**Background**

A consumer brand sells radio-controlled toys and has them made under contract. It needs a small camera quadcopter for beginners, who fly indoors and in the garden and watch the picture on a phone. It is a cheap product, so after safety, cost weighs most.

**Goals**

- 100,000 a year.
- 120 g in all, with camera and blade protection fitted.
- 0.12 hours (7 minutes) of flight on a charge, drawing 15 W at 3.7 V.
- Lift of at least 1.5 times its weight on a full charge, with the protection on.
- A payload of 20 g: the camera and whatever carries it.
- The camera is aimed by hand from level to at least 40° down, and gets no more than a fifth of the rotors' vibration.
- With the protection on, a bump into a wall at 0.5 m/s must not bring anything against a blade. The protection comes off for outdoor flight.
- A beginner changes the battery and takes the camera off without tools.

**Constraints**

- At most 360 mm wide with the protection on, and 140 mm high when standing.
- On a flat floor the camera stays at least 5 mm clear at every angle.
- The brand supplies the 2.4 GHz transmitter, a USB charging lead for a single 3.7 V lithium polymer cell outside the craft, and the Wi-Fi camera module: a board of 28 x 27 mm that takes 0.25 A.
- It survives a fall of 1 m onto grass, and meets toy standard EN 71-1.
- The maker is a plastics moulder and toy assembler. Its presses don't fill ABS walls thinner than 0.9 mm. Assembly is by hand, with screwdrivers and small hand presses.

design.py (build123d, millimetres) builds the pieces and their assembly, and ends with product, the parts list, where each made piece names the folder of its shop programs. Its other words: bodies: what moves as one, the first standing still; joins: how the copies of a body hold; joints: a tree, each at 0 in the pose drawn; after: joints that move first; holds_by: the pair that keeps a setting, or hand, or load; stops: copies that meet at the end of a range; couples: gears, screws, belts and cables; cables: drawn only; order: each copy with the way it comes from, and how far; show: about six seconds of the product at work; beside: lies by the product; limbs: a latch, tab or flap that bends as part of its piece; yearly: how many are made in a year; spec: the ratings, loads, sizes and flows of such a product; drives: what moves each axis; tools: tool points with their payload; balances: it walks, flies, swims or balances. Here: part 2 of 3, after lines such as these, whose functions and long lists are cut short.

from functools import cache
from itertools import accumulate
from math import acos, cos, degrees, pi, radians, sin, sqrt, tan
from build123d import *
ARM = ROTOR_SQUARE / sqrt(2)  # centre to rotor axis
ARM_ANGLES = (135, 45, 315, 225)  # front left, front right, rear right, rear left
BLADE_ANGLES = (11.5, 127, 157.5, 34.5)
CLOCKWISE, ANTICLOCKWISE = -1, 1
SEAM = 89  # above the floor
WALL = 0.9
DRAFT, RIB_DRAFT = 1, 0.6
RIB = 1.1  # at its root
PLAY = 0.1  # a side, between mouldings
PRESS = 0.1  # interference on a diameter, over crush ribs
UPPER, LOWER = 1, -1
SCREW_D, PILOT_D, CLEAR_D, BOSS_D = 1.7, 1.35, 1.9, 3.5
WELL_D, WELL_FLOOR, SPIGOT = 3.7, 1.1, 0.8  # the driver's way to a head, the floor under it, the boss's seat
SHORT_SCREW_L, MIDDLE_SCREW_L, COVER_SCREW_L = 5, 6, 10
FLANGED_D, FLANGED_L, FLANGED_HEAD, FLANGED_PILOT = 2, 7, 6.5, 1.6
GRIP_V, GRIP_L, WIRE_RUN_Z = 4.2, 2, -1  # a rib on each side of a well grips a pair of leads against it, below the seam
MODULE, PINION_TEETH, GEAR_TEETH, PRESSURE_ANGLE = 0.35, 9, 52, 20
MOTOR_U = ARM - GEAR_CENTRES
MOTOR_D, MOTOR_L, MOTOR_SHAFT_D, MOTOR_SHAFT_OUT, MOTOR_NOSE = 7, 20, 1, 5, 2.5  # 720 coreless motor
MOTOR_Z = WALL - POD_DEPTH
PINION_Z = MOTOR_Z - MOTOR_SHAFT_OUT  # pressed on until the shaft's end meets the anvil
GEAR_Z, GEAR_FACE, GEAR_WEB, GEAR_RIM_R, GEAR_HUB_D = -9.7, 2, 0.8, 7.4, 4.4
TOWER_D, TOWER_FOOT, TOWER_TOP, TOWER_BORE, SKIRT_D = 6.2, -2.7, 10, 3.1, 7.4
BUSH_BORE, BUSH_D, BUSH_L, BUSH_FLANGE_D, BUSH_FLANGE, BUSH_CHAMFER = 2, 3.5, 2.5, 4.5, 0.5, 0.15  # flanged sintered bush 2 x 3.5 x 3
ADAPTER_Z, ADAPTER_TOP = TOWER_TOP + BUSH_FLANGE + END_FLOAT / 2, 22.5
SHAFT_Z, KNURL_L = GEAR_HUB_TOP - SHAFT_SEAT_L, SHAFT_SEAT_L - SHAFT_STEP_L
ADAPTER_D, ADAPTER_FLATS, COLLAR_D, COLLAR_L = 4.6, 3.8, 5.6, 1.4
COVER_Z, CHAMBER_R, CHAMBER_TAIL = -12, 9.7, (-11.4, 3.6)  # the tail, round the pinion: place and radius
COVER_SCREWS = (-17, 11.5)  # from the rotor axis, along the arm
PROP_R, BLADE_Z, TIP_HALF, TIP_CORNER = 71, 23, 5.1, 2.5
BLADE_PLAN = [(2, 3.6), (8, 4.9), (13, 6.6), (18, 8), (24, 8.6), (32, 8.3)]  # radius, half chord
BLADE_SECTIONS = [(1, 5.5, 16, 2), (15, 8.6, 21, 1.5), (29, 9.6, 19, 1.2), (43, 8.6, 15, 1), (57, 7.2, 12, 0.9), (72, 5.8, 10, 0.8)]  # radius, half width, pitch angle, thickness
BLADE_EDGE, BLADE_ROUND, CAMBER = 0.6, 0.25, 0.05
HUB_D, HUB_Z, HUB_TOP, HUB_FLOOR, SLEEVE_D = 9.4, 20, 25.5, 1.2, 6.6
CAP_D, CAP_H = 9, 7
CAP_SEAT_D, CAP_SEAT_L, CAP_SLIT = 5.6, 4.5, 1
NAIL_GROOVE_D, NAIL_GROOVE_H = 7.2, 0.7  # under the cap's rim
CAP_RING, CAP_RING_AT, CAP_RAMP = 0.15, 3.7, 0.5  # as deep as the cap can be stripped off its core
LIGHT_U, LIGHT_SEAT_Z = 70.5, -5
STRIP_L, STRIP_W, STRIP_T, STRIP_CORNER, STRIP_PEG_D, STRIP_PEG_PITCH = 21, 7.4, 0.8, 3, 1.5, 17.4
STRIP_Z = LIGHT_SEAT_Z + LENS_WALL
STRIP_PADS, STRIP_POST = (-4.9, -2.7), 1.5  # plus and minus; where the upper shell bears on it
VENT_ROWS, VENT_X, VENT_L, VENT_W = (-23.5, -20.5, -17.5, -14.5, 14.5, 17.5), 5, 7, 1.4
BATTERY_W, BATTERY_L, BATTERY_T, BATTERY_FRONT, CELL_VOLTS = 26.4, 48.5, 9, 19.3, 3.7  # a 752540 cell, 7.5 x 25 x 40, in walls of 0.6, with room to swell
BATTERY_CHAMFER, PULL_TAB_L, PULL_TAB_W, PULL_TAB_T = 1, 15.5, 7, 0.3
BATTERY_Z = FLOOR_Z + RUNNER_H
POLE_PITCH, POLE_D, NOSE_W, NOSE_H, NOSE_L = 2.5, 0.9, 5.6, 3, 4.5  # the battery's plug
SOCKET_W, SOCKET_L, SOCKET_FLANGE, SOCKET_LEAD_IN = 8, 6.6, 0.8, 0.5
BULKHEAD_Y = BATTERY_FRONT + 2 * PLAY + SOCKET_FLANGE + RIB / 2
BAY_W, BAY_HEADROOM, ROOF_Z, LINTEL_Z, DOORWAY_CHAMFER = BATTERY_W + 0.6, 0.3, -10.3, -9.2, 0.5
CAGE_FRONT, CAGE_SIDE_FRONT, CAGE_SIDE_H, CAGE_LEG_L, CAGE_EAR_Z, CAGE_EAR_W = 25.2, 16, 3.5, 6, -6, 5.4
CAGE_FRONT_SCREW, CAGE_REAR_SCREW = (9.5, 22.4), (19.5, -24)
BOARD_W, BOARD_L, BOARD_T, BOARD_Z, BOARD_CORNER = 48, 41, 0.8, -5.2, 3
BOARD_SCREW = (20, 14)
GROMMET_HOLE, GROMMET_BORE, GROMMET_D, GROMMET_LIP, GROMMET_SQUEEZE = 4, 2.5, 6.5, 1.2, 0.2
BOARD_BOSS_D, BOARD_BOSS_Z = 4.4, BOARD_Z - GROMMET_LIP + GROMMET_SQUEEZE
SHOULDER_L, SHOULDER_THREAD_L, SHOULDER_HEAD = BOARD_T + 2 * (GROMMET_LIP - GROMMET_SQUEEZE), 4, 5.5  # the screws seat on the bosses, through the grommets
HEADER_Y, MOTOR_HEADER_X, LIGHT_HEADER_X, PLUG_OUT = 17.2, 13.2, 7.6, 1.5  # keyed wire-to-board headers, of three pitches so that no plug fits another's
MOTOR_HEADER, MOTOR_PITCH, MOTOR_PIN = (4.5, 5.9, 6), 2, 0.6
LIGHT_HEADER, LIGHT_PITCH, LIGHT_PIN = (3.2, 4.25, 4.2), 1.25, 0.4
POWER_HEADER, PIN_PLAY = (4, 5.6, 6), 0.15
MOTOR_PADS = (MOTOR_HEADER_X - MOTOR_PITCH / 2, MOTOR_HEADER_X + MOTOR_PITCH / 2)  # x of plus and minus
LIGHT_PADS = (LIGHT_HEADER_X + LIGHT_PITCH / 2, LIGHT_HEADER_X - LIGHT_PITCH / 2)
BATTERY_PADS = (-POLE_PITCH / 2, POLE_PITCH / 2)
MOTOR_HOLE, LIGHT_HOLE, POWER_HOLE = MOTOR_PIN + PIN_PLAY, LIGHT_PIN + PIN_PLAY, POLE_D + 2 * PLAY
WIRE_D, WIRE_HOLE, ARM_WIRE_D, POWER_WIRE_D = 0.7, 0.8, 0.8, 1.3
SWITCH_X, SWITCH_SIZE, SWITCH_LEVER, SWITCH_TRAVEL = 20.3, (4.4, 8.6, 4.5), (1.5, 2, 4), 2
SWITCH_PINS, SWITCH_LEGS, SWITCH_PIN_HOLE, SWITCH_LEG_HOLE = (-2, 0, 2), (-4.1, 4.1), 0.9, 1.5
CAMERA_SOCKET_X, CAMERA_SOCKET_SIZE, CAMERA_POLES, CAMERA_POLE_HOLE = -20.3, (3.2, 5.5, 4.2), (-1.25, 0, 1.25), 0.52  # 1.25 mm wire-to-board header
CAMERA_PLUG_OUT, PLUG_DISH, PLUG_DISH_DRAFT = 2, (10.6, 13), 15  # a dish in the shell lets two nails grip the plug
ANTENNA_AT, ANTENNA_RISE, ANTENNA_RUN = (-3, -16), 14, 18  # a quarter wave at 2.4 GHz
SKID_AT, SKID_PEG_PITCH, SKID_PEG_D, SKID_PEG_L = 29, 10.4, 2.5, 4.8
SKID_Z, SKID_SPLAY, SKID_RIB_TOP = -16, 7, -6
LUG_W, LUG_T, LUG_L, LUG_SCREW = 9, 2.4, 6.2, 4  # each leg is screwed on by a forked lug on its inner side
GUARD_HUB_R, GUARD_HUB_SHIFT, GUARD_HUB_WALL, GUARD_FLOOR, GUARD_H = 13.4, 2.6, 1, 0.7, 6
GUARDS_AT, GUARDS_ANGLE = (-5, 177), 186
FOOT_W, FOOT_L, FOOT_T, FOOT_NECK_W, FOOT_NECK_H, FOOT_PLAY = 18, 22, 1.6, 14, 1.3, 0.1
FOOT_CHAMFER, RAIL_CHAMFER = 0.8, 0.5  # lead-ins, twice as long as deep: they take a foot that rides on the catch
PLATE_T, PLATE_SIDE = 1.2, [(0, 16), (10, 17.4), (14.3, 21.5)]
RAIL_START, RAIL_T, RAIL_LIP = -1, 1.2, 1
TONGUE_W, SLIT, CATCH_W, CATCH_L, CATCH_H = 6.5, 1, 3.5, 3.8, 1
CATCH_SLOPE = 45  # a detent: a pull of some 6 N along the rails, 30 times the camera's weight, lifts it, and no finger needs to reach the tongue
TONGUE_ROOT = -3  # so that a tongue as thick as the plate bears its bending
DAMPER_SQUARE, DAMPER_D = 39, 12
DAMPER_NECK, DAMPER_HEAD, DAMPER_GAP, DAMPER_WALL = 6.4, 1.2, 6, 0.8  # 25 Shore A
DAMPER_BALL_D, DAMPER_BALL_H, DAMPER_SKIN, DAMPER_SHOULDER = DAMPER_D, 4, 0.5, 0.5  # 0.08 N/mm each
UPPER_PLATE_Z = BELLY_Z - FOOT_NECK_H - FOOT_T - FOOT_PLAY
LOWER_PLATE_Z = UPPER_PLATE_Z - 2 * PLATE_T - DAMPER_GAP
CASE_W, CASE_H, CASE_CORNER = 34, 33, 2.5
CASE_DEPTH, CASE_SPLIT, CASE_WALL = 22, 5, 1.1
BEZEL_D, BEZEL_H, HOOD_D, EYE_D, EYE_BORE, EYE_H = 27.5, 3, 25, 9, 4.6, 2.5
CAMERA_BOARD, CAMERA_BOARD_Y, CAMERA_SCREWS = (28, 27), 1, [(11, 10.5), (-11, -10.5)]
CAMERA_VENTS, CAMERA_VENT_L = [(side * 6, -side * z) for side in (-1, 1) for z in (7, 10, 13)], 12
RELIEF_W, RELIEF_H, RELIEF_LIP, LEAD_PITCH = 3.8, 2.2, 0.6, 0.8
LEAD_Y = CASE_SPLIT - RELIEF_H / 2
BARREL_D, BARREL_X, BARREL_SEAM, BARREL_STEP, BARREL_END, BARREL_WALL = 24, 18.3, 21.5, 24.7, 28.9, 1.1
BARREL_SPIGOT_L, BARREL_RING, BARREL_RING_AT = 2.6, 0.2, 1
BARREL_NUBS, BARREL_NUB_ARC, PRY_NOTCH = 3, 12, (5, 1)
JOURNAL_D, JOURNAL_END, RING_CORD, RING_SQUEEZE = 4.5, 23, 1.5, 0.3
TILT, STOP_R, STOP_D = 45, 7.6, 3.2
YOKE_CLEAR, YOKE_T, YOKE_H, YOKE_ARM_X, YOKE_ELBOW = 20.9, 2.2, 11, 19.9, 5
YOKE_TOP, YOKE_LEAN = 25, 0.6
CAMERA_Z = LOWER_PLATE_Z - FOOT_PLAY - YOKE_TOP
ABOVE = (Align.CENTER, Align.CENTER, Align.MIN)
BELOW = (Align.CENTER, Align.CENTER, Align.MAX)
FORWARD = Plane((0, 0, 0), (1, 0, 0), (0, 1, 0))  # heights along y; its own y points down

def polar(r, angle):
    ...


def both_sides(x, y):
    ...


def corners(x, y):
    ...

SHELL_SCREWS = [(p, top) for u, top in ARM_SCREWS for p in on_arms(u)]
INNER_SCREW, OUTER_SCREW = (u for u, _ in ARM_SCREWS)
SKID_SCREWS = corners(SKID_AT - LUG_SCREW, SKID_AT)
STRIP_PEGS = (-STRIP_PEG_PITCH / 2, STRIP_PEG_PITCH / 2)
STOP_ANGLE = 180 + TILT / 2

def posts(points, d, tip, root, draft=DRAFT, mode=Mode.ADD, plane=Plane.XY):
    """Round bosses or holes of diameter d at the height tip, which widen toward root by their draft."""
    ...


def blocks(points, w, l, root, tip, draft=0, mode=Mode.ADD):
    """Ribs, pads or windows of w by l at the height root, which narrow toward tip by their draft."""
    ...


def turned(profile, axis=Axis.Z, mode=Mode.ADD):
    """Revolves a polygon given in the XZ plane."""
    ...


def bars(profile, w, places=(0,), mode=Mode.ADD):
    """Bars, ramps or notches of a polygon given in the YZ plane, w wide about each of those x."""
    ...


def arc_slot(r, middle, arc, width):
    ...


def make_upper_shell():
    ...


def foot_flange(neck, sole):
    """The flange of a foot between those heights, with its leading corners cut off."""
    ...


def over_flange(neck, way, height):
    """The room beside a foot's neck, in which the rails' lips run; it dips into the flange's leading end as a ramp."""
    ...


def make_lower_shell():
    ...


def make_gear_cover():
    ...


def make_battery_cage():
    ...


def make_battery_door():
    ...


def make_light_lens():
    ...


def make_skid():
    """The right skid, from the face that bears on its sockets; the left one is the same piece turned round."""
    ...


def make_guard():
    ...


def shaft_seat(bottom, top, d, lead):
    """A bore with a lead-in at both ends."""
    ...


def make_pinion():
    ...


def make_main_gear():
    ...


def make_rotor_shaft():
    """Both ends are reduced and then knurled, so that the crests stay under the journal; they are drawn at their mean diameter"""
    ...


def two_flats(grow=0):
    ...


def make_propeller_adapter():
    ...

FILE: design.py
def camber_line(section, hand, face=0):
    """Control points of a blade section's mean line (face 0), top (1) or underside (-1); the leading edge is the high one."""
    r, half, angle, thickness = section
    rise, bow = hand * half * tan(radians(angle)), 2 * half * CAMBER
    ends = BLADE_Z - bow / 2 + face * BLADE_EDGE / 2
    return [(r, -half, ends - rise), (r, 0, ends + 2 * bow + face * (thickness - BLADE_EDGE)), (r, half, ends + rise)]


def blade_section(section, hand):
    top, under = camber_line(section, hand, 1), camber_line(section, hand, -1)
    return Face(Wire([Edge.make_bezier(*top), Edge.make_line(top[-1], under[-1]), Edge.make_bezier(*under[::-1]), Edge.make_line(under[0], top[0])]))


def propeller(hand):
    sleeve_z, floor, groove = ADAPTER_Z + COLLAR_L + 0.2, ADAPTER_TOP + HUB_FLOOR, HUB_TOP - NAIL_GROOVE_H
    seat, ring = CAP_SEAT_D / 2, HUB_TOP + CAP_RING_AT  # the cap clicks over a ring
    with BuildPart() as blade:
        loft([blade_section(section, hand) for section in BLADE_SECTIONS])
        with BuildSketch() as plan:
            with BuildLine():
                Spline(BLADE_PLAN, tangents=[(1, 0.15), (PROP_R - BLADE_PLAN[-1][0], TIP_HALF - BLADE_PLAN[-1][1])])
                Line(BLADE_PLAN[-1], (PROP_R, TIP_HALF))
                mirror(about=Plane.XZ)
                for r, half in (BLADE_PLAN[0], (PROP_R, TIP_HALF)):
                    Line((r, -half), (r, half))
            make_face()
            fillet(plan.vertices().group_by(Axis.X)[-1], TIP_CORNER)
        extrude(amount=2 * BLADE_Z, dir=(0, 0, 1), mode=Mode.INTERSECT)
        fillet(blade.faces().sort_by(SortBy.AREA)[-2:].edges().filter_by(lambda edge: edge.center().X > HUB_D / 2), BLADE_ROUND)  # no edge that cuts
    with BuildPart() as prop:
        turned([(0, sleeve_z), (SLEEVE_D / 2 - 0.1, sleeve_z), (SLEEVE_D / 2, HUB_Z - 1), (HUB_D / 2 - 0.15, HUB_Z), (HUB_D / 2, BLADE_Z),
                (HUB_D / 2 - 0.1, groove), (NAIL_GROOVE_D / 2, groove), (NAIL_GROOVE_D / 2, HUB_TOP), (seat, HUB_TOP),
                (seat, ring - 0.2 - CAP_RAMP), (seat + CAP_RING, ring - 0.2), (seat + CAP_RING, ring),
                (seat - 0.2, HUB_TOP + CAP_SEAT_L), (0, HUB_TOP + CAP_SEAT_L)])
        with PolarLocations(0, 2):
            add(blade.part)
        with BuildSketch(Plane.XY.offset(sleeve_z)):
            add(two_flats(PLAY / 2))
        extrude(amount=ADAPTER_TOP - sleeve_z, taper=RIB_DRAFT, mode=Mode.SUBTRACT)
        posts([(0, 0)], WELL_D, floor, HUB_TOP + CAP_SEAT_L, RIB_DRAFT, Mode.SUBTRACT)
        posts([(0, 0)], CLEAR_D, ADAPTER_TOP, floor, 0, Mode.SUBTRACT)
        for angle in (45, 135):  # slit into four long fingers, the seat lets the cap go at some 6 N
            with BuildSketch(Plane.XY.offset(HUB_TOP + CAP_SEAT_L)):
                Rectangle(HUB_D, CAP_SLIT, rotation=angle)
            extrude(amount=CAP_SEAT_L, dir=(0, 0, -1), taper=DRAFT, mode=Mode.SUBTRACT)
    return prop.part


def make_clockwise_propeller():
    return propeller(CLOCKWISE)


def make_anticlockwise_propeller():
    return propeller(ANTICLOCKWISE)


def make_propeller_cap():
    r, bore, seat = CAP_D / 2, CAP_SEAT_D / 2, CAP_SEAT_L + 0.2
    with BuildPart() as cap:
        with BuildSketch(Plane.XZ):
            with BuildLine():
                RadiusArc((0, CAP_H), (r, CAP_H - r), r)
                Polyline((r, CAP_H - r), (r + 0.05, 0), (bore + 0.3, 0), (bore, 0.3), (bore, CAP_RING_AT - 0.2 - CAP_RAMP),
                         (bore + CAP_RING, CAP_RING_AT - 0.2), (bore + CAP_RING, CAP_RING_AT + 0.3), (bore, seat))
                TangentArc((0, CAP_H - 1.3), (bore, seat), tangent=(1, 0))
                Line((0, CAP_H - 1.3), (0, CAP_H))
            make_face()
        revolve(axis=Axis.Z)
    return cap.part


# ---- Camera mount and camera

def rail_windows():
    """Windows through which the mould forms the underside of the rails' lips; their mouths widen upward and outward."""
    inner, outer, lip, under = FOOT_NECK_W / 2 + 2 * PLAY, FOOT_W / 2 + PLAY, FOOT_T + 2 * FOOT_PLAY, -PLATE_T - 1
    start, throat, end = RAIL_START - PLAY, RAIL_START + 2 * RAIL_CHAMFER, FOOT_L / 2 + PLAY
    with BuildPart() as windows:
        bars([(start, under), (start, lip + RAIL_CHAMFER), (throat, lip), (end, lip), (end, under)], 2 * FOOT_W)
        with BuildSketch(Plane.XY.offset(under)):
            with BuildLine():
                Polyline((inner, start), (outer + RAIL_CHAMFER, start), (outer, throat), (outer, end), (inner, end), close=True)
            make_face()
            mirror(about=Plane.YZ)
        extrude(amount=lip + RAIL_LIP - under, dir=(0, 0, 1), mode=Mode.INTERSECT)
    return windows.part


def make_mount_plate():
    """The face with the rails lies on z = 0."""
    side = [(-x, y) for x, y in PLATE_SIDE[:0:-1]] + PLATE_SIDE
    inner, outer, end = FOOT_NECK_W / 2 + 3 * PLAY, FOOT_W / 2 + PLAY + RAIL_T, FOOT_L / 2 + PLAY + RAIL_T
    run = 1 / tan(radians(CATCH_SLOPE))
    catch = FOOT_PLAY * run - FOOT_L / 2  # its slope meets the foot's rear edge
    with BuildPart() as plate:
        with BuildSketch():
            with BuildLine():
                for k in range(4):
                    points = [Vector(p).rotate(Axis.Z, 90 * k) for p in side]
                    Spline(points)
                    Line(points[-1], Vector(side[0]).rotate(Axis.Z, 90 * (k - 1)))
            make_face()
            with GridLocations(DAMPER_SQUARE, DAMPER_SQUARE, 2, 2):
                Circle(DAMPER_D / 2)
                Circle(DAMPER_NECK / 2, mode=Mode.SUBTRACT)
            with Locations(*both_sides((TONGUE_W + SLIT) / 2, TONGUE_ROOT - FOOT_L / 2)):
                SlotOverall(FOOT_L, SLIT, rotation=90, mode=Mode.SUBTRACT)
        extrude(amount=PLATE_T, dir=(0, 0, -1))
        blocks(both_sides((inner + outer) / 2, (RAIL_START + end) / 2), outer - inner, end - RAIL_START, 0, FOOT_T + 2 * FOOT_PLAY + RAIL_LIP)
        add(rail_windows(), mode=Mode.SUBTRACT)
        bars([(catch, 0), (catch - CATCH_H * run, CATCH_H), (catch - CATCH_L / 2, CATCH_H), (catch - CATCH_L, 0)], CATCH_W)
    return plate.part


def make_damper():
    """A flat hollow ball, whose two thin faces flex, with a neck and a head for each plate."""
    neck, bore, plate = DAMPER_NECK / 2, DAMPER_NECK / 2 - DAMPER_WALL, DAMPER_GAP / 2
    head, shoulder, face = plate + PLATE_T, neck + DAMPER_SHOULDER, DAMPER_BALL_H / 2
    inside, flat = face - DAMPER_SKIN, DAMPER_BALL_D / 2 - face
    with BuildPart() as damper:
        with BuildSketch(Plane.XZ):
            with BuildLine():
                for r in (face, inside):
                    CenterArc((flat, 0), r, -90, 180)
                for end in (-1, 1):
                    Polyline([(r, end * z) for r, z in ((flat, face), (neck, face), (shoulder, plate - DAMPER_SKIN), (shoulder, plate), (neck, plate), (neck, head),
                                                        (DAMPER_D / 2, head), (DAMPER_D / 2, head + 0.5), (DAMPER_D / 2 - 1.2, head + DAMPER_HEAD),
                                                        (bore, head + DAMPER_HEAD), (bore, inside), (flat, inside))])
            make_face()
        revolve(axis=Axis.Z)
    return damper.part


def barrel_ring():
    """(radius, distance from the seam) over the groove in the yoke's spigot, and the nubs of the barrel's cap in it."""
    r, crest = BARREL_D / 2 - BARREL_WALL, BARREL_RING_AT
    return [(r, 0), (r, crest - 0.7), (r - BARREL_RING, crest - 0.2), (r - BARREL_RING, crest), (r, crest + 0.4)]


def barrel_hollow():
    """The inside of the yoke's barrel: round the hub, the bore of the pivot and the slot that ends the tilt."""
    inside, floor, bore = BARREL_D / 2 - 2 * BARREL_WALL, BARREL_X + BARREL_WALL, JOURNAL_D / 2 + PLAY
    with BuildPart() as hollow:
        turned([(BARREL_X, 0), (BARREL_X, bore), (JOURNAL_END, bore), (JOURNAL_END, bore + 1.3), (floor, bore + 1.4),
                (floor, inside - 0.1), (BARREL_SEAM + BARREL_SPIGOT_L, inside), (BARREL_SEAM + BARREL_SPIGOT_L, 0)], Axis.X)
        with BuildSketch(Plane.YZ.offset(BARREL_X)):
            add(arc_slot(STOP_R, 180, TILT - 2 * degrees(PLAY / STOP_R), STOP_D + 2 * PLAY))
        extrude(amount=BARREL_WALL)
    return hollow.part


def make_yoke():
    r, back, neck_top, half = BARREL_D / 2, -YOKE_CLEAR - YOKE_T, YOKE_TOP - FOOT_T, FOOT_NECK_W / 2
    middle = back + YOKE_T / 2
    with BuildPart() as post:  # rises behind the camera and reaches forward over it
        with BuildSketch(Plane.YZ) as profile:
            with BuildLine():
                Polyline((-YOKE_CLEAR, 0), (YOKE_LEAN - YOKE_CLEAR, YOKE_CLEAR), (FOOT_L / 2, YOKE_CLEAR), (FOOT_L / 2, neck_top), (back + YOKE_LEAN, neck_top), (back, 0), close=True)
            make_face()
            outside, inside = profile.vertices().filter_by(lambda v: v.Y > 0 > v.X).sort_by(Axis.X)
            fillet(outside, YOKE_ELBOW + YOKE_T)
            fillet(profile.vertices().sort_by_distance(inside)[0], YOKE_ELBOW)
        extrude(amount=FOOT_W, both=True)
        with BuildSketch(Plane.XZ):
            with BuildLine():
                Polyline((half + 0.4, 0), (half, YOKE_CLEAR), (half, neck_top), (-half, neck_top), (-half, YOKE_CLEAR), (-half - 0.4, 0), close=True)
            make_face()
        extrude(amount=-back, both=True, mode=Mode.INTERSECT)
    with BuildPart() as yoke:
        end = BARREL_SEAM + BARREL_SPIGOT_L
        turned([(BARREL_X, 0), (BARREL_X, r - 0.4), (BARREL_X + 0.4, r), (BARREL_SEAM - 0.4, r), (BARREL_SEAM, r - 0.4),
                *[(BARREL_SEAM + x, radius) for radius, x in barrel_ring()], (end - 0.3, r - BARREL_WALL), (end, r - BARREL_WALL - 0.3), (end, 0)], Axis.X)
        with BuildPart():  # from the barrel round the back of the camera
            with BuildLine() as path:
                FilletPolyline((-half - 0.4, middle), (YOKE_ARM_X, middle), (YOKE_ARM_X, -r / 2), radius=YOKE_ELBOW + YOKE_T / 2)
            with BuildSketch(Plane.YZ.offset(-half - 0.4)):
                with Locations((middle, 0)):
                    Trapezoid(YOKE_T, YOKE_H / 2, 90 - DRAFT, align=(Align.CENTER, Align.MIN))
                mirror(about=Plane.XZ)
            sweep(path=path.wire())
            with BuildSketch(Plane.XZ):  # draft on its end
                Polygon((-half - 0.4, 0), (-half, YOKE_CLEAR), (-FOOT_W, 0), (-half, -YOKE_CLEAR), align=None)
            extrude(amount=-back + 1, mode=Mode.SUBTRACT)
        add(post.part)
        add(foot_flange(neck_top, YOKE_TOP))
        add(over_flange(neck_top, LOWER, PLAY), mode=Mode.SUBTRACT)
        blocks(both_sides(half / 2 - 0.4, 0), half - 2.4, FOOT_L - 3, YOKE_TOP, YOKE_CLEAR + 1.6, DRAFT, Mode.SUBTRACT)
        add(barrel_hollow(), mode=Mode.SUBTRACT)
    return yoke.part


def make_barrel_cap():
    """Three nubs click into the groove of the yoke's spigot; the driver's tip in the notch lifts it off the pivot's screw."""
    r, bore, step, length = BARREL_D / 2, BARREL_D / 2 - BARREL_WALL + PLAY / 2, BARREL_STEP - BARREL_SEAM, BARREL_END - BARREL_SEAM
    middle = (step + length) / 2
    with BuildPart() as nub:
        with BuildSketch(Plane.XZ.rotated((0, 0, -BARREL_NUB_ARC / 2))):
            with BuildLine():
                _, ramp, *crest, back = barrel_ring()
                Polyline((bore + PLAY, ramp[1] - 0.2), *crest, (bore + PLAY, back[1] + 0.2), close=True)
            make_face()
        revolve(axis=Axis.Z, revolution_arc=BARREL_NUB_ARC)
    with BuildPart() as cap:
        turned([(bore, 0), (bore, BARREL_SPIGOT_L), (bore - 0.2, step), (bore - 0.35, length - BARREL_WALL), (0, length - BARREL_WALL), (0, length), (r - 0.8, length),
                (r - 0.38, length - 0.4), (r - 0.35, middle + 0.1), (r - 0.22, middle), (r - 0.2, step + 0.1), (r - 0.04, step), (r, 0)])
        with PolarLocations(0, BARREL_NUBS, 180):
            add(nub.part)
        blocks([(bore, 0)], 3 * BARREL_WALL, PRY_NOTCH[0], 0, PRY_NOTCH[1], 3 * DRAFT, Mode.SUBTRACT)  # underneath
    return cap.part


def case_half(end, depth=0):
    """The camera case from its seam to the front or the back face at y = end, depth under its surface."""
    with BuildPart() as half:
        with BuildSketch(FORWARD.offset(CASE_SPLIT)):
            RectangleRounded(CASE_W - 2 * depth, CASE_H - 2 * depth, CASE_CORNER - depth)
        extrude(amount=abs(end - CASE_SPLIT) - depth, dir=(0, end, 0), taper=DRAFT)
        fillet(half.faces().sort_by_distance((0, end, 0))[0].edges(), 1.5 - depth)
    return half.part


def make_camera_front():
    face, board = CASE_DEPTH / 2, CAMERA_BOARD_Y + 1
    with BuildPart() as front:
        add(case_half(face))
        add(case_half(face, CASE_WALL), mode=Mode.SUBTRACT)
        posts([(0, 0)], BEZEL_D, face + BEZEL_H, face, plane=FORWARD)
        posts([(0, 0)], HOOD_D, face, face + BEZEL_H, mode=Mode.SUBTRACT, plane=FORWARD)
        posts([(0, 0)], EYE_D, face + EYE_H, face, plane=FORWARD)
        posts([(0, 0)], EYE_BORE, face - CASE_WALL, face + EYE_H, 3, Mode.SUBTRACT, FORWARD)
        chamfer(front.edges().filter_by(lambda e: abs(e.center().Y - face - EYE_H) < 0.01), 0.6)
        posts(CAMERA_SCREWS, BOSS_D, board, face - CASE_WALL, plane=FORWARD)
        posts(CAMERA_SCREWS, PILOT_D, face - CASE_WALL - 0.3, board, 0, Mode.SUBTRACT, FORWARD)
        for start, inset in ((CASE_SPLIT, CASE_WALL / 2), (CASE_SPLIT - 1.4, CASE_WALL + PLAY)):  # ribs that locate the back
            with BuildSketch(FORWARD.offset(face - CASE_WALL / 2)):
                reach = 2.8 - inset
                with Locations(*corners(CASE_W / 2 - inset - reach / 2, CASE_H / 6)):
                    Rectangle(reach, CASE_WALL + 0.3)
                with Locations(*corners(CASE_W / 6, CASE_H / 2 - inset - reach / 2)):
                    Rectangle(CASE_WALL + 0.3, reach)
            extrude(amount=face - CASE_WALL / 2 - start, dir=(0, -1, 0), taper=RIB_DRAFT)
    return front.part


def camera_wells(grow=0):
    with BuildPart() as wells:
        posts(CAMERA_SCREWS, WELL_D + 2 * grow, CAMERA_BOARD_Y - WELL_FLOOR + grow, -CASE_DEPTH / 2, plane=FORWARD)
    return wells.part


def lead_notch():
    with BuildPart() as notch:
        with Locations((-CASE_W / 2, CASE_SPLIT, 0)):
            Box(3 * CASE_WALL, 2 * RELIEF_H, RELIEF_W)
    return notch.part


def make_camera_back():
    back, side, pad, journal = -CASE_DEPTH / 2, CASE_W / 2 - CASE_WALL / 2, BARREL_X - 2 * PLAY, JOURNAL_D / 2
    ring_floor, ring_out = BARREL_X - RING_CORD + RING_SQUEEZE, journal + RING_CORD + 0.35
    with BuildPart() as case:
        add(case_half(back))
        add(case_half(back, CASE_WALL), mode=Mode.SUBTRACT)
        posts(CAMERA_SCREWS, WELL_D + 2 * CASE_WALL, CAMERA_BOARD_Y, back + CASE_WALL, plane=FORWARD)
        add(camera_wells(), mode=Mode.SUBTRACT)
        posts(CAMERA_SCREWS, CLEAR_D, CAMERA_BOARD_Y, back, 0, Mode.SUBTRACT, FORWARD)
        turned([(side, 0), (side, ring_out + 0.85), (pad, ring_out + 0.8), (pad, ring_out), (ring_floor, ring_out), (ring_floor, journal),
                (JOURNAL_END - 0.3, journal), (JOURNAL_END, journal - 0.3), (JOURNAL_END, 0)], Axis.X)  # pivot, with the friction ring's groove
        posts([(0, 0)], FLANGED_PILOT, side - CASE_WALL, JOURNAL_END, 0, Mode.SUBTRACT, Plane.YZ)
        posts([polar(STOP_R, STOP_ANGLE)], STOP_D, BARREL_X + BARREL_WALL, side, 0, plane=Plane.YZ)
        add(lead_notch(), mode=Mode.SUBTRACT)
        with BuildSketch(FORWARD.offset(back)):  # vents for the radio's heat
            with Locations(*CAMERA_VENTS):
                SlotOverall(CAMERA_VENT_L, VENT_W)
        extrude(amount=CASE_WALL, mode=Mode.SUBTRACT)
    return case.part


def make_lens_hood():
    outer, inner = HOOD_D / 2 - PLAY / 2, EYE_D / 2 + PLAY
    with BuildPart() as hood:
        turned([(inner, 0), (inner + WALL, 0), (outer - WALL, 1.3), (outer - WALL + 0.05, 0), (outer, 0), (outer, BEZEL_H - 0.5),
                (outer - 0.6, BEZEL_H - 0.5), (inner + WALL, WALL + 0.1), (inner, WALL + 0.1)])
    return hood.part


# ---- Circuit boards

def board_holes():
    """(x, y, diameter) of the holes for the grommets, the antenna, and the legs of the switch and the headers."""
    holes = [(*p, GROMMET_HOLE) for p in corners(*BOARD_SCREW)]
    holes += [(*p, d) for pads, d in ((MOTOR_PADS, MOTOR_HOLE), (LIGHT_PADS, LIGHT_HOLE)) for x in pads for p in corners(x, HEADER_Y)]
    holes += [(x, HEADER_Y, POWER_HOLE) for x in BATTERY_PADS] + [(*ANTENNA_AT, WIRE_HOLE)]
    holes += [(SWITCH_X, y, SWITCH_PIN_HOLE) for y in SWITCH_PINS] + [(SWITCH_X, y, SWITCH_LEG_HOLE) for y in SWITCH_LEGS]
    return holes + [(CAMERA_SOCKET_X, y, CAMERA_POLE_HOLE) for y in CAMERA_POLES]


def bare_board(width, length, corner, thickness, holes):
    with BuildPart() as board:
        with BuildSketch():
            RectangleRounded(width, length, corner)
            for x, y, d in holes:
                with Locations((x, y)):
                    Circle(d / 2, mode=Mode.SUBTRACT)
        extrude(amount=thickness)
    return board.part


def make_flight_board():
    return bare_board(BOARD_W, BOARD_L, BOARD_CORNER, BOARD_T, board_holes())


def make_light_strip():
    return bare_board(STRIP_L, STRIP_W, STRIP_CORNER, STRIP_T, [(x, 0, STRIP_PEG_D + PLAY) for x in STRIP_PEGS] + [(x, 0, WIRE_HOLE) for x in STRIP_PADS])


# ---- Bought parts

def make_motor_can():
    with BuildPart() as can:
        Cylinder(MOTOR_D / 2, MOTOR_L, align=BELOW)
        fillet(can.edges().group_by(Axis.Z)[-1], 0.4)
        Cylinder(MOTOR_NOSE / 2, 0.5, align=ABOVE)
        with Locations((0, 0, -MOTOR_L)):
            Cylinder(MOTOR_D / 2 - 0.5, 0.8, mode=Mode.SUBTRACT)  # the brush cap lies inside the rim
        with Locations((0, 0, 0.5)):
            Hole(MOTOR_SHAFT_D / 2 + 0.03, MOTOR_L - 1.5)
    return can.part


def make_motor_shaft():
    with BuildPart() as shaft:
        with Locations((0, 0, MOTOR_SHAFT_OUT)):
            Cylinder(MOTOR_SHAFT_D / 2, MOTOR_SHAFT_OUT + MOTOR_L - 3, align=BELOW)
        chamfer(shaft.edges().group_by(Axis.Z)[-1], 0.1)
    return shaft.part


def make_bush():
    with BuildPart() as bush:
        Cylinder(BUSH_D / 2, BUSH_L, align=BELOW)
        chamfer(bush.edges().sort_by(Axis.Z)[0], BUSH_CHAMFER)
        Cylinder(BUSH_FLANGE_D / 2, BUSH_FLANGE, align=ABOVE)
        shaft_seat(-BUSH_L, BUSH_FLANGE, BUSH_BORE, BUSH_CHAMFER)
    return bush.part


def battery_nose():
    """The plug's section, with one corner cut off as its key."""
    with BuildSketch() as nose:
        Rectangle(NOSE_W, NOSE_H)
        chamfer(nose.vertices().group_by(Axis.X)[-1].sort_by(Axis.Y)[0], 0.9)
    return nose.sketch


def make_battery():
    """The middle of its front face is the origin."""
    with BuildPart() as battery:
        with BuildSketch(FORWARD):
            RectangleRounded(BATTERY_W, BATTERY_T, BATTERY_CHAMFER + 0.2)
        extrude(amount=-BATTERY_L)
        chamfer(battery.faces().sort_by(Axis.Y)[-1].edges(), BATTERY_CHAMFER)
        with Locations((0, -BATTERY_L - 1.5 * PULL_TAB_T, 0)):  # a tab of film, folded across the end: unfolded, it stands 12 out of the belly
            Box(PULL_TAB_L, PULL_TAB_T, PULL_TAB_W)
        with Locations(((PULL_TAB_L - PULL_TAB_T) / 2, -BATTERY_L - PULL_TAB_T / 2, 0)):
            Box(PULL_TAB_T, PULL_TAB_T, PULL_TAB_W)
        with BuildSketch(FORWARD):
            add(battery_nose())
            with GridLocations(POLE_PITCH, 0, 2, 1):
                Circle(POLE_D / 2, mode=Mode.SUBTRACT)
        extrude(amount=NOSE_L)
    return battery.part


def make_battery_socket():
    """Drawn from the middle of the battery's front face; the bulkhead lies between its flanges."""
    middle = BATTERY_Z + BATTERY_T / 2
    low, high = BATTERY_Z + 1 - middle, ROOF_Z - middle
    wall = BULKHEAD_Y - BATTERY_FRONT
    with BuildPart() as socket:
        blocks([(0, SOCKET_L / 2)], SOCKET_W, SOCKET_L, low, high)
        blocks([(0, wall + side * (RIB + SOCKET_FLANGE + 2 * PLAY) / 2) for side in (-1, 1)], SOCKET_W + 2.4, SOCKET_FLANGE, low, high)
        with BuildSketch(FORWARD):
            add(battery_nose())
        extrude(amount=NOSE_L + PLAY, mode=Mode.SUBTRACT)
        with BuildSketch(FORWARD):
            offset(battery_nose(), SOCKET_LEAD_IN, kind=Kind.INTERSECTION)
        extrude(amount=SOCKET_LEAD_IN, taper=45, mode=Mode.SUBTRACT)
        posts(both_sides(POLE_PITCH / 2, 0), POLE_D, 0, SOCKET_L, 0, Mode.SUBTRACT, FORWARD)
    return socket.part


def make_socket_contact():
    with BuildPart() as contact:
        posts([(0, 0)], POLE_D + 0.01, 1, SOCKET_L, 0, plane=FORWARD)
        blocks([(0, SOCKET_L + 1)], 1.6, 2, -0.2, 0.2)  # solder tag
    return contact.part


def make_switch_body():
    """It seats on the board at z = 0; the lever points up and slides along x."""
    (width, length, height), (lever_w, lever_l, _) = SWITCH_SIZE, SWITCH_LEVER
    with BuildPart() as body:
        blocks([(0, 0)], length - 0.4, width - 0.4, 0, height)
        blocks([(0, 0)], length, width, 0.8, height)  # steel frame
        blocks([(0, 0)], lever_l + SWITCH_TRAVEL + 0.2, lever_w + 0.2, height, height - 1, mode=Mode.SUBTRACT)
        blocks([(x, 0) for x in SWITCH_PINS], 0.6, 0.4, 0.8, -3.2)
        blocks([(x, 0) for x in SWITCH_LEGS], 0.3, 1.1, 1, -3)
    return body.part


def make_switch_lever():
    """At the end of its travel where the craft is on."""
    width, length, out = SWITCH_LEVER
    with BuildPart() as lever:
        blocks([(-SWITCH_TRAVEL / 2, 0)], length, width, SWITCH_SIZE[2] - 0.95, SWITCH_SIZE[2] + out)
    return lever.part


def header(size, poles, pin):
    """A shrouded wire-to-board header that hangs under z = 0, with its poles along y."""
    width, length, height = size
    with BuildPart() as socket:
        Box(width, length, height, align=BELOW)
        blocks([(0, 0)], width - 0.9, length - 0.9, -height, -1, mode=Mode.SUBTRACT)
        blocks([(width / 2, 0)], 1, 1.6, -height, -1, mode=Mode.SUBTRACT)  # keyway
        posts([(0, y) for y in poles], pin, 2.2, 0, 0)
    return socket.part


def header_plug(size, out=PLUG_OUT):
    width, length, height = size
    with BuildPart() as plug:
        blocks([(0, 0)], width - 0.9 + PRESS / 2, length - 0.9, -1, -height)
        blocks([(0, 0)], width, length, -height, -height - out)
        blocks([(width / 2 - 0.3, 0)], 0.6, 1.4, -1.5, -height)  # key
    return plug.part


def make_camera_socket():
    return header(CAMERA_SOCKET_SIZE, CAMERA_POLES, LIGHT_PIN)


def make_camera_plug():
    return header_plug(CAMERA_SOCKET_SIZE, CAMERA_PLUG_OUT)


def make_motor_header():
    return header(MOTOR_HEADER, (-MOTOR_PITCH / 2, MOTOR_PITCH / 2), MOTOR_PIN)


def make_motor_plug():
    return header_plug(MOTOR_HEADER)


def make_light_header():
    return header(LIGHT_HEADER, (-LIGHT_PITCH / 2, LIGHT_PITCH / 2), LIGHT_PIN)


def make_light_plug():
    return header_plug(LIGHT_HEADER)


def make_power_header():
    return header(POWER_HEADER, BATTERY_PADS, POLE_D)


def make_power_plug():
    return header_plug(POWER_HEADER)

def make_antenna():
    with BuildPart() as antenna:
        with BuildLine(Plane.XZ) as path:
            FilletPolyline((0, -0.5), (0, ANTENNA_RISE), (ANTENNA_RUN, ANTENNA_RISE), radius=3)
        with BuildSketch(Plane.XY.offset(-0.5)):
            Circle(WIRE_D / 2)
        sweep(path=path.wire())
    return antenna.part


def make_camera_module():
    face = CAMERA_BOARD_Y + 1
    with BuildPart() as module:
        with BuildSketch(FORWARD.offset(CAMERA_BOARD_Y)):
            RectangleRounded(*CAMERA_BOARD, 1.5)
            with Locations(*CAMERA_SCREWS):
                Circle(CLEAR_D / 2, mode=Mode.SUBTRACT)
        extrude(amount=1)
        with Locations((0, face + 1.5, 0)):
            Box(8.5, 3, 8.5)  # lens holder over the sensor
        with Locations((0, CAMERA_BOARD_Y - 1, 0)):
            Box(13, 2, 13)  # shield over the Wi-Fi chip
        posts([(0, 0)], 7, CASE_DEPTH / 2 - WALL - 0.3, face, 0, plane=FORWARD)
        posts([(0, 0)], EYE_BORE - 0.2, CASE_DEPTH / 2 + 1.2, face, 0, plane=FORWARD)
    return module.part


def make_lead_relief():
    """Moulded onto the camera's lead; its lips lie on both sides of the case's wall, whose middle is x = 0."""
    with BuildPart() as relief:
        Box(CASE_WALL + 2 * PLAY, RELIEF_H, RELIEF_W)
        with Locations(*both_sides(CASE_WALL / 2 + PLAY + RELIEF_LIP / 2, 0)):
            Box(RELIEF_LIP, RELIEF_H + 2 * RELIEF_LIP, RELIEF_W + 2 * RELIEF_LIP)
        with BuildSketch(Plane.YZ):
            SlotOverall(len(CAMERA_POLES) * LEAD_PITCH, LEAD_PITCH, rotation=90)
        extrude(amount=2 * CASE_WALL, both=True, mode=Mode.SUBTRACT)
    return relief.part


def make_grommet():
    """Its groove is drawn shut on the board, and its lips as they are before the screw squeezes them by a sixth."""
    with BuildPart() as grommet:
        with Locations((0, 0, -GROMMET_LIP / 2), (0, 0, BOARD_T + GROMMET_LIP / 2)):
            Cylinder(GROMMET_D / 2, GROMMET_LIP)
        fillet(grommet.edges().filter_by(GeomType.CIRCLE), 0.4 * GROMMET_LIP)
        Cylinder(GROMMET_HOLE / 2, BOARD_T, align=ABOVE)
        Hole(GROMMET_BORE / 2)
    return grommet.part


def make_friction_ring():
    with BuildPart() as ring:
        Torus((JOURNAL_D + RING_CORD) / 2, RING_CORD / 2)
    return ring.part


def tapping_screw(length, d=SCREW_D, flange=0):
    """A pan head with a cross recess, on a flange of that diameter if it has one."""
    r, head, top, base = d / 2, 0.94 * d, 0.83 * d, 0.4 if flange else 0
    seat = [(flange / 2, 0), (flange / 2, base), (head, base)] if flange else [(head, 0)]
    with BuildPart() as screw:
        turned([(0, -length), (0.15, -length), (r, 0.8 * d - length), (r, 0), *seat, (head, base + 0.55 * top), (0.68 * head, base + top), (0, base + top)])
        with Locations((0, 0, base + top)):
            for angle in (0, 90):
                Box(d, d / 4, d, rotation=(0, 0, angle), mode=Mode.SUBTRACT)
    return screw.part


def make_pivot_screw():
    return tapping_screw(FLANGED_L, FLANGED_D, FLANGED_HEAD)


def make_board_screw():
    with BuildPart() as screw:
        add(tapping_screw(SHOULDER_L + SHOULDER_THREAD_L, flange=SHOULDER_HEAD))
        Cylinder(GROMMET_BORE / 2, SHOULDER_L, align=BELOW)
    return screw.part


# ---- Places in the craft

CRAFT = Pos(0, 0, SEAM)
ARMS = [CRAFT * Rot(0, 0, angle) for angle in ARM_ANGLES]
PODS = [arm * Pos(ARM, 0, 0) for arm in ARMS]
MOTORS = [arm * Pos(MOTOR_U, 0, 0) for arm in ARMS]
ROTORS = [CRAFT * Pos(*polar(ARM, arm)) * Rot(0, 0, blade) for arm, blade in zip(ARM_ANGLES, BLADE_ANGLES)]
CAMERA = CRAFT * Pos(0, 0, CAMERA_Z)
BATTERY = CRAFT * Pos(0, BATTERY_FRONT, BATTERY_Z + BATTERY_T / 2)
OVER, TO_FRONT, TO_BACK, TO_RIGHT = Rot(180, 0, 0), Rot(-90, 0, 0), Rot(90, 0, 0), Rot(0, 90, 0)
QUADRANTS = [tuple(1 if c > 0 else -1 for c in polar(1, angle)) for angle in ARM_ANGLES]
MOTOR_HEADERS, LIGHT_HEADERS = ([CRAFT * Pos(sx * x, sy * HEADER_Y, BOARD_Z + BOARD_T) * Rot(0, 0, 90 * sx) * OVER for sx, sy in QUADRANTS] for x in (MOTOR_HEADER_X, LIGHT_HEADER_X))
POWER_INLET = CRAFT * Pos(0, HEADER_Y, BOARD_Z + BOARD_T) * Rot(0, 0, 90) * OVER
POWER_SWITCH = CRAFT * Pos(SWITCH_X, 0, BOARD_Z) * Rot(0, 0, -90) * OVER

if __name__ == "__main__":
    cover, lens, strip, skid, guard = make_gear_cover(), make_light_lens(), make_light_strip(), make_skid(), make_guard()
    can, motor_shaft, pinion, gear, shaft = make_motor_can(), make_motor_shaft(), make_pinion(), make_main_gear(), make_rotor_shaft()
    bush, adapter, cap, contact = make_bush(), make_propeller_adapter(), make_propeller_cap(), make_socket_contact()
    clockwise, anticlockwise = make_clockwise_propeller(), make_anticlockwise_propeller()
    plate, damper, grommet, board_screw = make_mount_plate(), make_damper(), make_grommet(), make_board_screw()
    motor_header, motor_plug, light_header, light_plug = make_motor_header(), make_motor_plug(), make_light_header(), make_light_plug()
    short_screw, middle_screw, cover_screw = (tapping_screw(length) for length in (SHORT_SCREW_L, MIDDLE_SCREW_L, COVER_SCREW_L))
    strip_place = Pos(LIGHT_U, 0, STRIP_Z + STRIP_T) * OVER

    assembly = Compound(children=[
        CRAFT * make_lower_shell(),  # Lower shell-1
        CRAFT * make_upper_shell(),  # Upper shell-1
        *[CRAFT * Pos(*place, top - SPIGOT - WELL_FLOOR) * OVER * short_screw for place, top in SHELL_SCREWS],  # Shell screw
        *[pod * cover for pod in PODS],  # Gear cover
        *[pod * Pos(x, 0, COVER_Z) * OVER * cover_screw for pod in PODS for x in COVER_SCREWS],  # Cover screw
        *[pod * place * bush for place in (Pos(0, 0, TOWER_TOP), Pos(0, 0, TOWER_FOOT) * OVER) for pod in PODS],  # Bush
        *[motor * Pos(0, 0, MOTOR_Z) * OVER * can for motor in MOTORS[0::2]],  # Clockwise motor can
        *[motor * Pos(0, 0, MOTOR_Z) * OVER * motor_shaft for motor in MOTORS[0::2]],  # Clockwise motor shaft
        *[motor * Pos(0, 0, MOTOR_Z) * OVER * can for motor in MOTORS[1::2]],  # Anticlockwise motor can
        *[motor * Pos(0, 0, MOTOR_Z) * OVER * motor_shaft for motor in MOTORS[1::2]],  # Anticlockwise motor shaft
        *[motor * Pos(0, 0, PINION_Z) * pinion for motor in MOTORS],  # Pinion
        *[pod * Pos(0, 0, GEAR_Z) * Rot(0, 0, 180 / GEAR_TEETH) * gear for pod in PODS],  # Main gear
        *[rotor * Pos(0, 0, SHAFT_Z) * shaft for rotor in ROTORS],  # Rotor shaft
        *[rotor * Pos(0, 0, ADAPTER_Z) * adapter for rotor in ROTORS],  # Propeller adapter
        *[rotor * clockwise for rotor in ROTORS[0::2]],  # Clockwise propeller
        *[rotor * anticlockwise for rotor in ROTORS[1::2]],  # Anticlockwise propeller
        *[rotor * Pos(0, 0, ADAPTER_TOP + HUB_FLOOR) * short_screw for rotor in ROTORS],  # Propeller screw
        *[rotor * Pos(0, 0, HUB_TOP) * cap for rotor in ROTORS],  # Propeller cap
        *[arm * Pos(LIGHT_U, 0, LIGHT_SEAT_Z) * lens for arm in ARMS],  # Light lens
        *[arm * strip_place * strip for arm in ARMS[:2]],  # Red light strip
        *[arm * strip_place * strip for arm in ARMS[2:]],  # Green light strip
        CRAFT * make_battery_cage(),  # Battery cage-1
        *[CRAFT * Pos(*p, z + WALL) * short_screw for at, z in ((CAGE_FRONT_SCREW, ROOF_Z), (CAGE_REAR_SCREW, CAGE_EAR_Z)) for p in both_sides(*at)],  # Cage screw
        CRAFT * make_battery_door(),  # Battery door-1
        BATTERY * make_battery(),  # Battery-1
        BATTERY * make_battery_socket(),  # Battery socket-1
        *[BATTERY * Pos(x, y, 0) * contact for x, y in both_sides(POLE_PITCH / 2, 0)],  # Socket contact
        CRAFT * Pos(0, 0, BOARD_Z) * make_flight_board(),  # Flight board-1
        *[CRAFT * Pos(x, y, BOARD_Z) * grommet for x, y in corners(*BOARD_SCREW)],  # Grommet
        *[CRAFT * Pos(x, y, BOARD_BOSS_Z + SHOULDER_L) * board_screw for x, y in corners(*BOARD_SCREW)],  # Board screw
        POWER_SWITCH * make_switch_body(),  # Switch body-1
        POWER_SWITCH * make_switch_lever(),  # Switch lever-1
        CRAFT * Pos(CAMERA_SOCKET_X, 0, BOARD_Z) * make_camera_socket(),  # Camera socket-1
        CRAFT * Pos(CAMERA_SOCKET_X, 0, BOARD_Z) * make_camera_plug(),  # Camera plug-1
        *[place * motor_header for place in MOTOR_HEADERS],  # Motor header
        *[place * motor_plug for place in MOTOR_HEADERS],  # Motor plug
        *[place * light_header for place in LIGHT_HEADERS],  # Light header
        *[place * light_plug for place in LIGHT_HEADERS],  # Light plug
        POWER_INLET * make_power_header(),  # Power header-1
        POWER_INLET * make_power_plug(),  # Power plug-1
        CRAFT * Pos(*ANTENNA_AT, BOARD_Z) * Rot(0, 0, 90) * make_antenna(),  # Antenna-1
        *[CRAFT * Rot(0, 0, angle) * Pos(SKID_AT, 0, SKID_Z) * skid for angle in (0, 180)],  # Skid
        *[CRAFT * Pos(x, y, SKID_Z - LUG_T) * OVER * middle_screw for x, y in SKID_SCREWS],  # Skid screw
        CRAFT * Pos(0, 0, UPPER_PLATE_Z) * plate,  # Mount plate-1
        CRAFT * Pos(0, 0, LOWER_PLATE_Z) * Rot(0, 180, 0) * plate,  # Mount plate-2
        *[CRAFT * Pos(x, y, (UPPER_PLATE_Z + LOWER_PLATE_Z) / 2) * damper for x, y in corners(DAMPER_SQUARE / 2, DAMPER_SQUARE / 2)],  # Damper
        CAMERA * make_yoke(),  # Yoke-1
        CAMERA * Pos(BARREL_SEAM, 0, 0) * TO_RIGHT * make_barrel_cap(),  # Barrel cap-1
        CAMERA * Pos(BARREL_X - (RING_CORD - RING_SQUEEZE) / 2, 0, 0) * TO_RIGHT * make_friction_ring(),  # Friction ring-1
        CAMERA * Pos(JOURNAL_END, 0, 0) * TO_RIGHT * make_pivot_screw(),  # Pivot screw-1
        CAMERA * make_camera_back(),  # Camera back-1
        CAMERA * make_camera_front(),  # Camera front-1
        CAMERA * make_camera_module(),  # Camera module-1
        CAMERA * Pos((CASE_WALL - CASE_W) / 2, LEAD_Y, 0) * make_lead_relief(),  # Lead relief-1
        CAMERA * Pos(0, CASE_DEPTH / 2, 0) * TO_FRONT * make_lens_hood(),  # Lens hood-1
        *[CAMERA * Pos(x, CAMERA_BOARD_Y - WELL_FLOOR, -down) * TO_BACK * middle_screw for x, down in CAMERA_SCREWS],  # Camera screw
        *[Pos(*GUARDS_AT, k * GUARD_H) * Rot(0, 0, GUARDS_ANGLE) * guard for k in range(len(ARM_ANGLES))],  # Guard
    ])


# ---- The product

def copies(name, count, first=1):
    return [f"{name}-{k}" for k in range(first, first + count)]


def made(folder, material, finish):
    return {"folder": folder, "material": material, "finish": finish}


def bought(name, material, finish, grams, **more):
    return {"bought": name, "material": material, "finish": finish, "grams": grams, **more}


def tapping_thread(d, start, length):
    return [{"male": True, "d": d, "pitch": -0.4 * d, "from": [0, 0, -start], "to": [0, 0, -start - length]}]


def put(names, way, travel):
    return {"put": names if isinstance(names, list) else [names], "from": way, "travel": travel}


def placed(x, y, z):
    return [x, y, SEAM + z]


def wire(d, colour, *points):
    return {"d": d, "finish": f"{colour} pvc", "through": [[body, placed(*at), list(way)] for body, at, way in points]}


def plug_top(size):
    return BOARD_Z + BOARD_T + size[2] + PLUG_OUT


def arm_wires(angle, hand, quadrant):
    """Two motor leads in the grips on one side of an arm's wells, and two light leads on the other."""
    (sx, sy), can_top, strip_top = quadrant, MOTOR_Z + MOTOR_L - 0.4, STRIP_Z + STRIP_T
    lanes = [GRIP_V - 1.05 + 0.75 * k for k in range(2)]

    def on_arm(at, way):
        return "airframe", *(tuple(Vector(u, v * sx * sy, z).rotate(Axis.Z, angle)) for u, v, z in (at, way))

    def from_plug(x, size, lane):
        """Up out of its plug, over in a loop, and down through the grip at the arm's first well."""
        u, v, top = (x + HEADER_Y) / sqrt(2), (HEADER_Y - x) / sqrt(2), plug_top(size)
        return [on_arm((u, v, top), UP), on_arm((u + 4, v, top + 4), OUT), *[on_arm((INNER_SCREW + du, lane, WIRE_RUN_Z), OUT) for du in (-6, 2)]]

    wires = []
    for k, (pad, lane, colour) in enumerate(zip(MOTOR_PADS, lanes, ("red", "blue") if hand == CLOCKWISE else ("white", "black"))):
        slit, climb = 0.45 - 0.9 * k, MOTOR_U - MOTOR_D / 2 - 0.5
        wires.append(wire(ARM_WIRE_D, colour, *from_plug(pad, MOTOR_HEADER, -lane), on_arm((OUTER_SCREW + 1, -lane, WIRE_RUN_Z), OUT), on_arm((climb - 2.6, slit, 2.4), OUT),
                          on_arm((climb, slit, 5), UP), on_arm((climb, slit, can_top - 0.2), UP),
                          on_arm((climb + 2.5, slit, can_top + 2.3), OUT), on_arm((climb + 5, slit, can_top), DOWN)))
    for pad, lane, end, colour in zip(LIGHT_PADS, lanes, STRIP_PADS, ("red", "green")):
        wires.append(wire(ARM_WIRE_D, colour, *from_plug(pad, LIGHT_HEADER, lane), on_arm((LIGHT_U + end - 2.5, lane / 4, strip_top + 3.5), OUT),
                          on_arm((LIGHT_U + end, 0, strip_top + 1), DOWN), on_arm((LIGHT_U + end, 0, strip_top), DOWN)))
    return wires


def battery_wire(x, colour):
    tag, top = BATTERY_FRONT + SOCKET_L + 1, plug_top(POWER_HEADER)
    bow = (tag - HEADER_Y) / 2
    return wire(POWER_WIRE_D, colour, ("airframe", (x, tag, BATTERY_Z + BATTERY_T / 2 + 0.2), UP), ("airframe", (x, tag, top), UP),
                ("airframe", (x, HEADER_Y + bow, top + bow), BACK), ("airframe", (x, HEADER_Y, top), DOWN))


def camera_wire(pole, colour):
    out, lane, plug = -CASE_W / 2, pole / CAMERA_POLES[-1] * LEAD_PITCH, BOARD_Z - CAMERA_SOCKET_SIZE[2] - CAMERA_PLUG_OUT
    return wire(WIRE_D, colour, ("camera", (-4.25, LEAD_Y, CAMERA_Z + lane), LEFT), ("camera", (out - 1.5, LEAD_Y, CAMERA_Z + lane), LEFT),
                ("airframe", (out - 10 + lane, pole + 2, CAMERA_Z + 14), UP), ("airframe", (CAMERA_SOCKET_X, pole, plug - 5), UP), ("airframe", (CAMERA_SOCKET_X, pole, plug), UP))


UP, DOWN, FRONT, BACK, RIGHT, LEFT = (0, 0, 1), (0, 0, -1), (0, 1, 0), (0, -1, 0), (1, 0, 0), (-1, 0, 0)
OUT = RIGHT  # along an arm
NUMBERS = (1, 2, 3, 4)
PROPELLERS = ["Clockwise propeller-1", "Anticlockwise propeller-1", "Clockwise propeller-2", "Anticlockwise propeller-2"]
STRIPS = copies("Red light strip", 2) + copies("Green light strip", 2)
RED, SILVER, BLACK, WHITE = "#b3101c paint", "#c9c7c2 paint", "black plastic", "white plastic"
MOTOR = "coreless motor 7 x 20, shaft 1, 3.7 V, 48000 rpm"
CLOCKWISE_MOTOR, ANTICLOCKWISE_MOTOR = f"{MOTOR}, clockwise, red and blue leads", f"{MOTOR}, anticlockwise, white and black leads"  # as seen on the shaft's end
CANS, ARMATURES = ([f"{hand} motor {part}-{k}" for k in (1, 2) for hand in ("Clockwise", "Anticlockwise")] for part in ("can", "shaft"))
HEADERS, PLUGS = ([*copies(f"Motor {half}", 4), *copies(f"Light {half}", 4), f"Power {half}-1"] for half in ("header", "plug"))
SWITCH = "slide switch SPDT, 8.6 x 4.4, 2 mm travel, lever 4"
CONNECTOR = "tinned brass contacts in PA6"
SHORT_SCREW, MIDDLE_SCREW, COVER_SCREW = ({"bought": f"TAPPING {SCREW_D}x{length}"} for length in (SHORT_SCREW_L, MIDDLE_SCREW_L, COVER_SCREW_L))
ROTOR_RPM, SHOW_TURNS = 5500, 6

product = {
    "name": "Camera quadcopter",
    "yearly": 100000,
    "balances": True,
    "pieces": {
        "Upper shell": made("upper_shell", "ABS", RED),
        "Lower shell": made("lower_shell", "ABS", RED),
        "Gear cover": made("gear_cover", "PP", "#b3101c plastic"),
        "Battery cage": made("battery_cage", "PP", WHITE),
        "Battery door": made("battery_door", "ABS", RED),
        "Light lens": made("light_lens", "PC", "clear"),
        "Skid": made("skid", "PA6", BLACK),
        "Guard": made("guard", "PA6", BLACK),
        "Pinion": made("pinion", "acetal (POM)", WHITE),
        "Main gear": made("main_gear", "PA6", WHITE),
        "Rotor shaft": made("rotor_shaft", "stainless steel 420", "steel"),
        "Propeller adapter": made("propeller_adapter", "acetal (POM)", WHITE),
        "Clockwise propeller": made("clockwise_propeller", "PP", BLACK),
        "Anticlockwise propeller": made("anticlockwise_propeller", "PP", BLACK),
        "Propeller cap": made("propeller_cap", "ABS", "chrome"),
        "Mount plate": made("mount_plate", "ABS", SILVER),
        "Damper": made("damper", "silicone", "black rubber"),
        "Yoke": made("yoke", "ABS", SILVER),
        "Barrel cap": made("barrel_cap", "ABS", SILVER),
        "Camera back": made("camera_back", "ABS", SILVER),
        "Camera front": made("camera_front", "ABS", SILVER),
        "Lens hood": made("lens_hood", "ABS", BLACK),
        "Flight board": made("flight_board", "FR4", "green"),
        "Red light strip": made("red_light_strip", "FR4", "white"),
        "Green light strip": made("green_light_strip", "FR4", "white"),
        "Bush": bought("flanged sintered bush 2 x 3.5 x 3, flange 4.5 x 0.5", "sintered bronze SINT-A50, oil-soaked", "bronze", 0.15),
        "Clockwise motor can": bought(CLOCKWISE_MOTOR, "steel, nickel plated", "nickel", 3.31),
        "Clockwise motor shaft": bought(CLOCKWISE_MOTOR, "stainless steel", "steel", 0.18),
        "Anticlockwise motor can": bought(ANTICLOCKWISE_MOTOR, "steel, nickel plated", "nickel", 3.31),
        "Anticlockwise motor shaft": bought(ANTICLOCKWISE_MOTOR, "stainless steel", "steel", 0.18),
        "Battery": bought("lithium polymer battery cartridge 3.7 V 500 mAh 25C, hard case, with protection board, thermistor, keyed plug and pull tab", "ABS", WHITE, 15),
        "Battery socket": bought("plastic housing for 2 pins at 2.5 mm, keyed", "PA6", BLACK, 0.25),
        "Socket contact": bought("pin contact 0.9 with solder tag, 8 A", "brass", "gold", 0.04),
        "Switch body": bought(SWITCH, "zinc steel", "zinc steel", 0.37),
        "Switch lever": bought(SWITCH, "pom", BLACK, 0.04),
        "Camera socket": bought("wire-to-board header, 3 poles at 1.25 mm, 1 A", CONNECTOR, WHITE, 0.1),
        "Camera plug": bought("wire-to-board plug, 3 poles at 1.25 mm, 1 A", CONNECTOR, WHITE, 0.1),
        "Motor header": bought("wire-to-board header, 2 poles at 2 mm, 2 A", CONNECTOR, WHITE, 0.13),
        "Motor plug": bought("wire-to-board plug, 2 poles at 2 mm, 2 A", CONNECTOR, WHITE, 0.1),
        "Light header": bought("wire-to-board header, 2 poles at 1.25 mm, 1 A", CONNECTOR, WHITE, 0.07),
        "Light plug": bought("wire-to-board plug, 2 poles at 1.25 mm, 1 A", CONNECTOR, WHITE, 0.06),
        "Power header": bought("wire-to-board header, 2 poles at 2.5 mm, 9 A", CONNECTOR, WHITE, 0.22),
        "Power plug": bought("wire-to-board plug, 2 poles at 2.5 mm, 9 A", CONNECTOR, WHITE, 0.22),
        "Camera module": bought("Wi-Fi camera module 640 x 480 with lens, 3.7 V 0.25 A", "circuit board, glass", "#15171c plastic", 2.8),
        "Lead relief": bought("moulded-on strain relief of a lead with 3 wires", "PVC", BLACK, 0.04),
        "Antenna": bought("2.4 GHz antenna wire, 31 mm", "copper", "grey plastic", 0.05),
        "Grommet": bought("rubber grommet for a 4 mm hole, 4 x 2.5, 1 mm panel", "rubber", "black rubber", 0.1, flexible=True),
        "Friction ring": {"bought": f"ORING {JOURNAL_D}x{RING_CORD}"},
        "Shell screw": SHORT_SCREW,
        "Cage screw": SHORT_SCREW,
        "Propeller screw": SHORT_SCREW,
        "Cover screw": COVER_SCREW,
        "Camera screw": MIDDLE_SCREW,
        "Skid screw": MIDDLE_SCREW,
        "Board screw": bought(f"shoulder tapping screw {SCREW_D} x {SHOULDER_THREAD_L} for grommets, shoulder {GROMMET_BORE} x {SHOULDER_L:g}, cross recess", "steel", "zinc steel", 0.28,
                              threads=tapping_thread(SCREW_D, SHOULDER_L, SHOULDER_THREAD_L)),
        "Pivot screw": bought(f"flange head tapping screw {FLANGED_D} x {FLANGED_L}, cross recess", "steel", "zinc steel", 0.3, threads=tapping_thread(FLANGED_D, 0, FLANGED_L)),
    },
    "bodies": {
        "airframe": ["Lower shell-1", "Upper shell-1"],
        **{f"rotor {k}": [f"Main gear-{k}", f"Rotor shaft-{k}", f"Propeller adapter-{k}", prop, f"Propeller screw-{k}", f"Propeller cap-{k}"] for k, prop in zip(NUMBERS, PROPELLERS)},
        **{f"armature {k}": [shaft, f"Pinion-{k}"] for k, shaft in zip(NUMBERS, ARMATURES)},
        "camera": ["Camera back-1", "Camera front-1", "Camera module-1", "Lead relief-1", "Lens hood-1", "Pivot screw-1", "Friction ring-1", *copies("Camera screw", 2)],
        "door": ["Battery door-1"],
        "switch": ["Switch lever-1"],
    },
    "joins": [
        *[[name, "Lower shell-1", "press"] for name in copies("Bush", 8) + CANS],
        *[[f"Pinion-{k}", shaft, "press"] for k, shaft in zip(NUMBERS, ARMATURES)],
        *[[f"{name}-{k}", f"Rotor shaft-{k}", "press"] for k in NUMBERS for name in ("Main gear", "Propeller adapter")],
        *[[f"Propeller cap-{k}", prop, "snap"] for k, prop in zip(NUMBERS, PROPELLERS)],
        *[[name, "Flight board-1", "solder"] for name in ("Switch body-1", "Camera socket-1", "Antenna-1", *HEADERS)],
        *[[name, "Flight board-1", "snap"] for name in copies("Grommet", 4)],
        *[[name, plate, "snap"] for name in copies("Damper", 4) for plate in copies("Mount plate", 2)],
        *[[plate, foot, "snap"] for plate, foot in zip(copies("Mount plate", 2), ("Lower shell-1", "Yoke-1"))],  # slid on and off by hand, over the tongue's detent
        ["Barrel cap-1", "Yoke-1", "snap"],
        ["Lens hood-1", "Camera front-1", "glue"],
        *[[plug, socket, "press"] for plug, socket in zip(["Camera plug-1", *PLUGS], ["Camera socket-1", *HEADERS])],  # a friction lock and sprung contacts, undone by hand
        *[[name, "Battery socket-1", "press"] for name in copies("Socket contact", 2)],  # they come barbed into their housing
        *[[name, "Battery-1", "press"] for name in copies("Socket contact", 2)],  # sprung contacts in the battery's plug slide onto them
        *[[f"Guard-{k + 1}", f"Guard-{k}", "rests"] for k in NUMBERS[:-1]],
    ],
    "beside": copies("Guard", 4),  # for flight indoors, each goes under the two screws of a gear cover
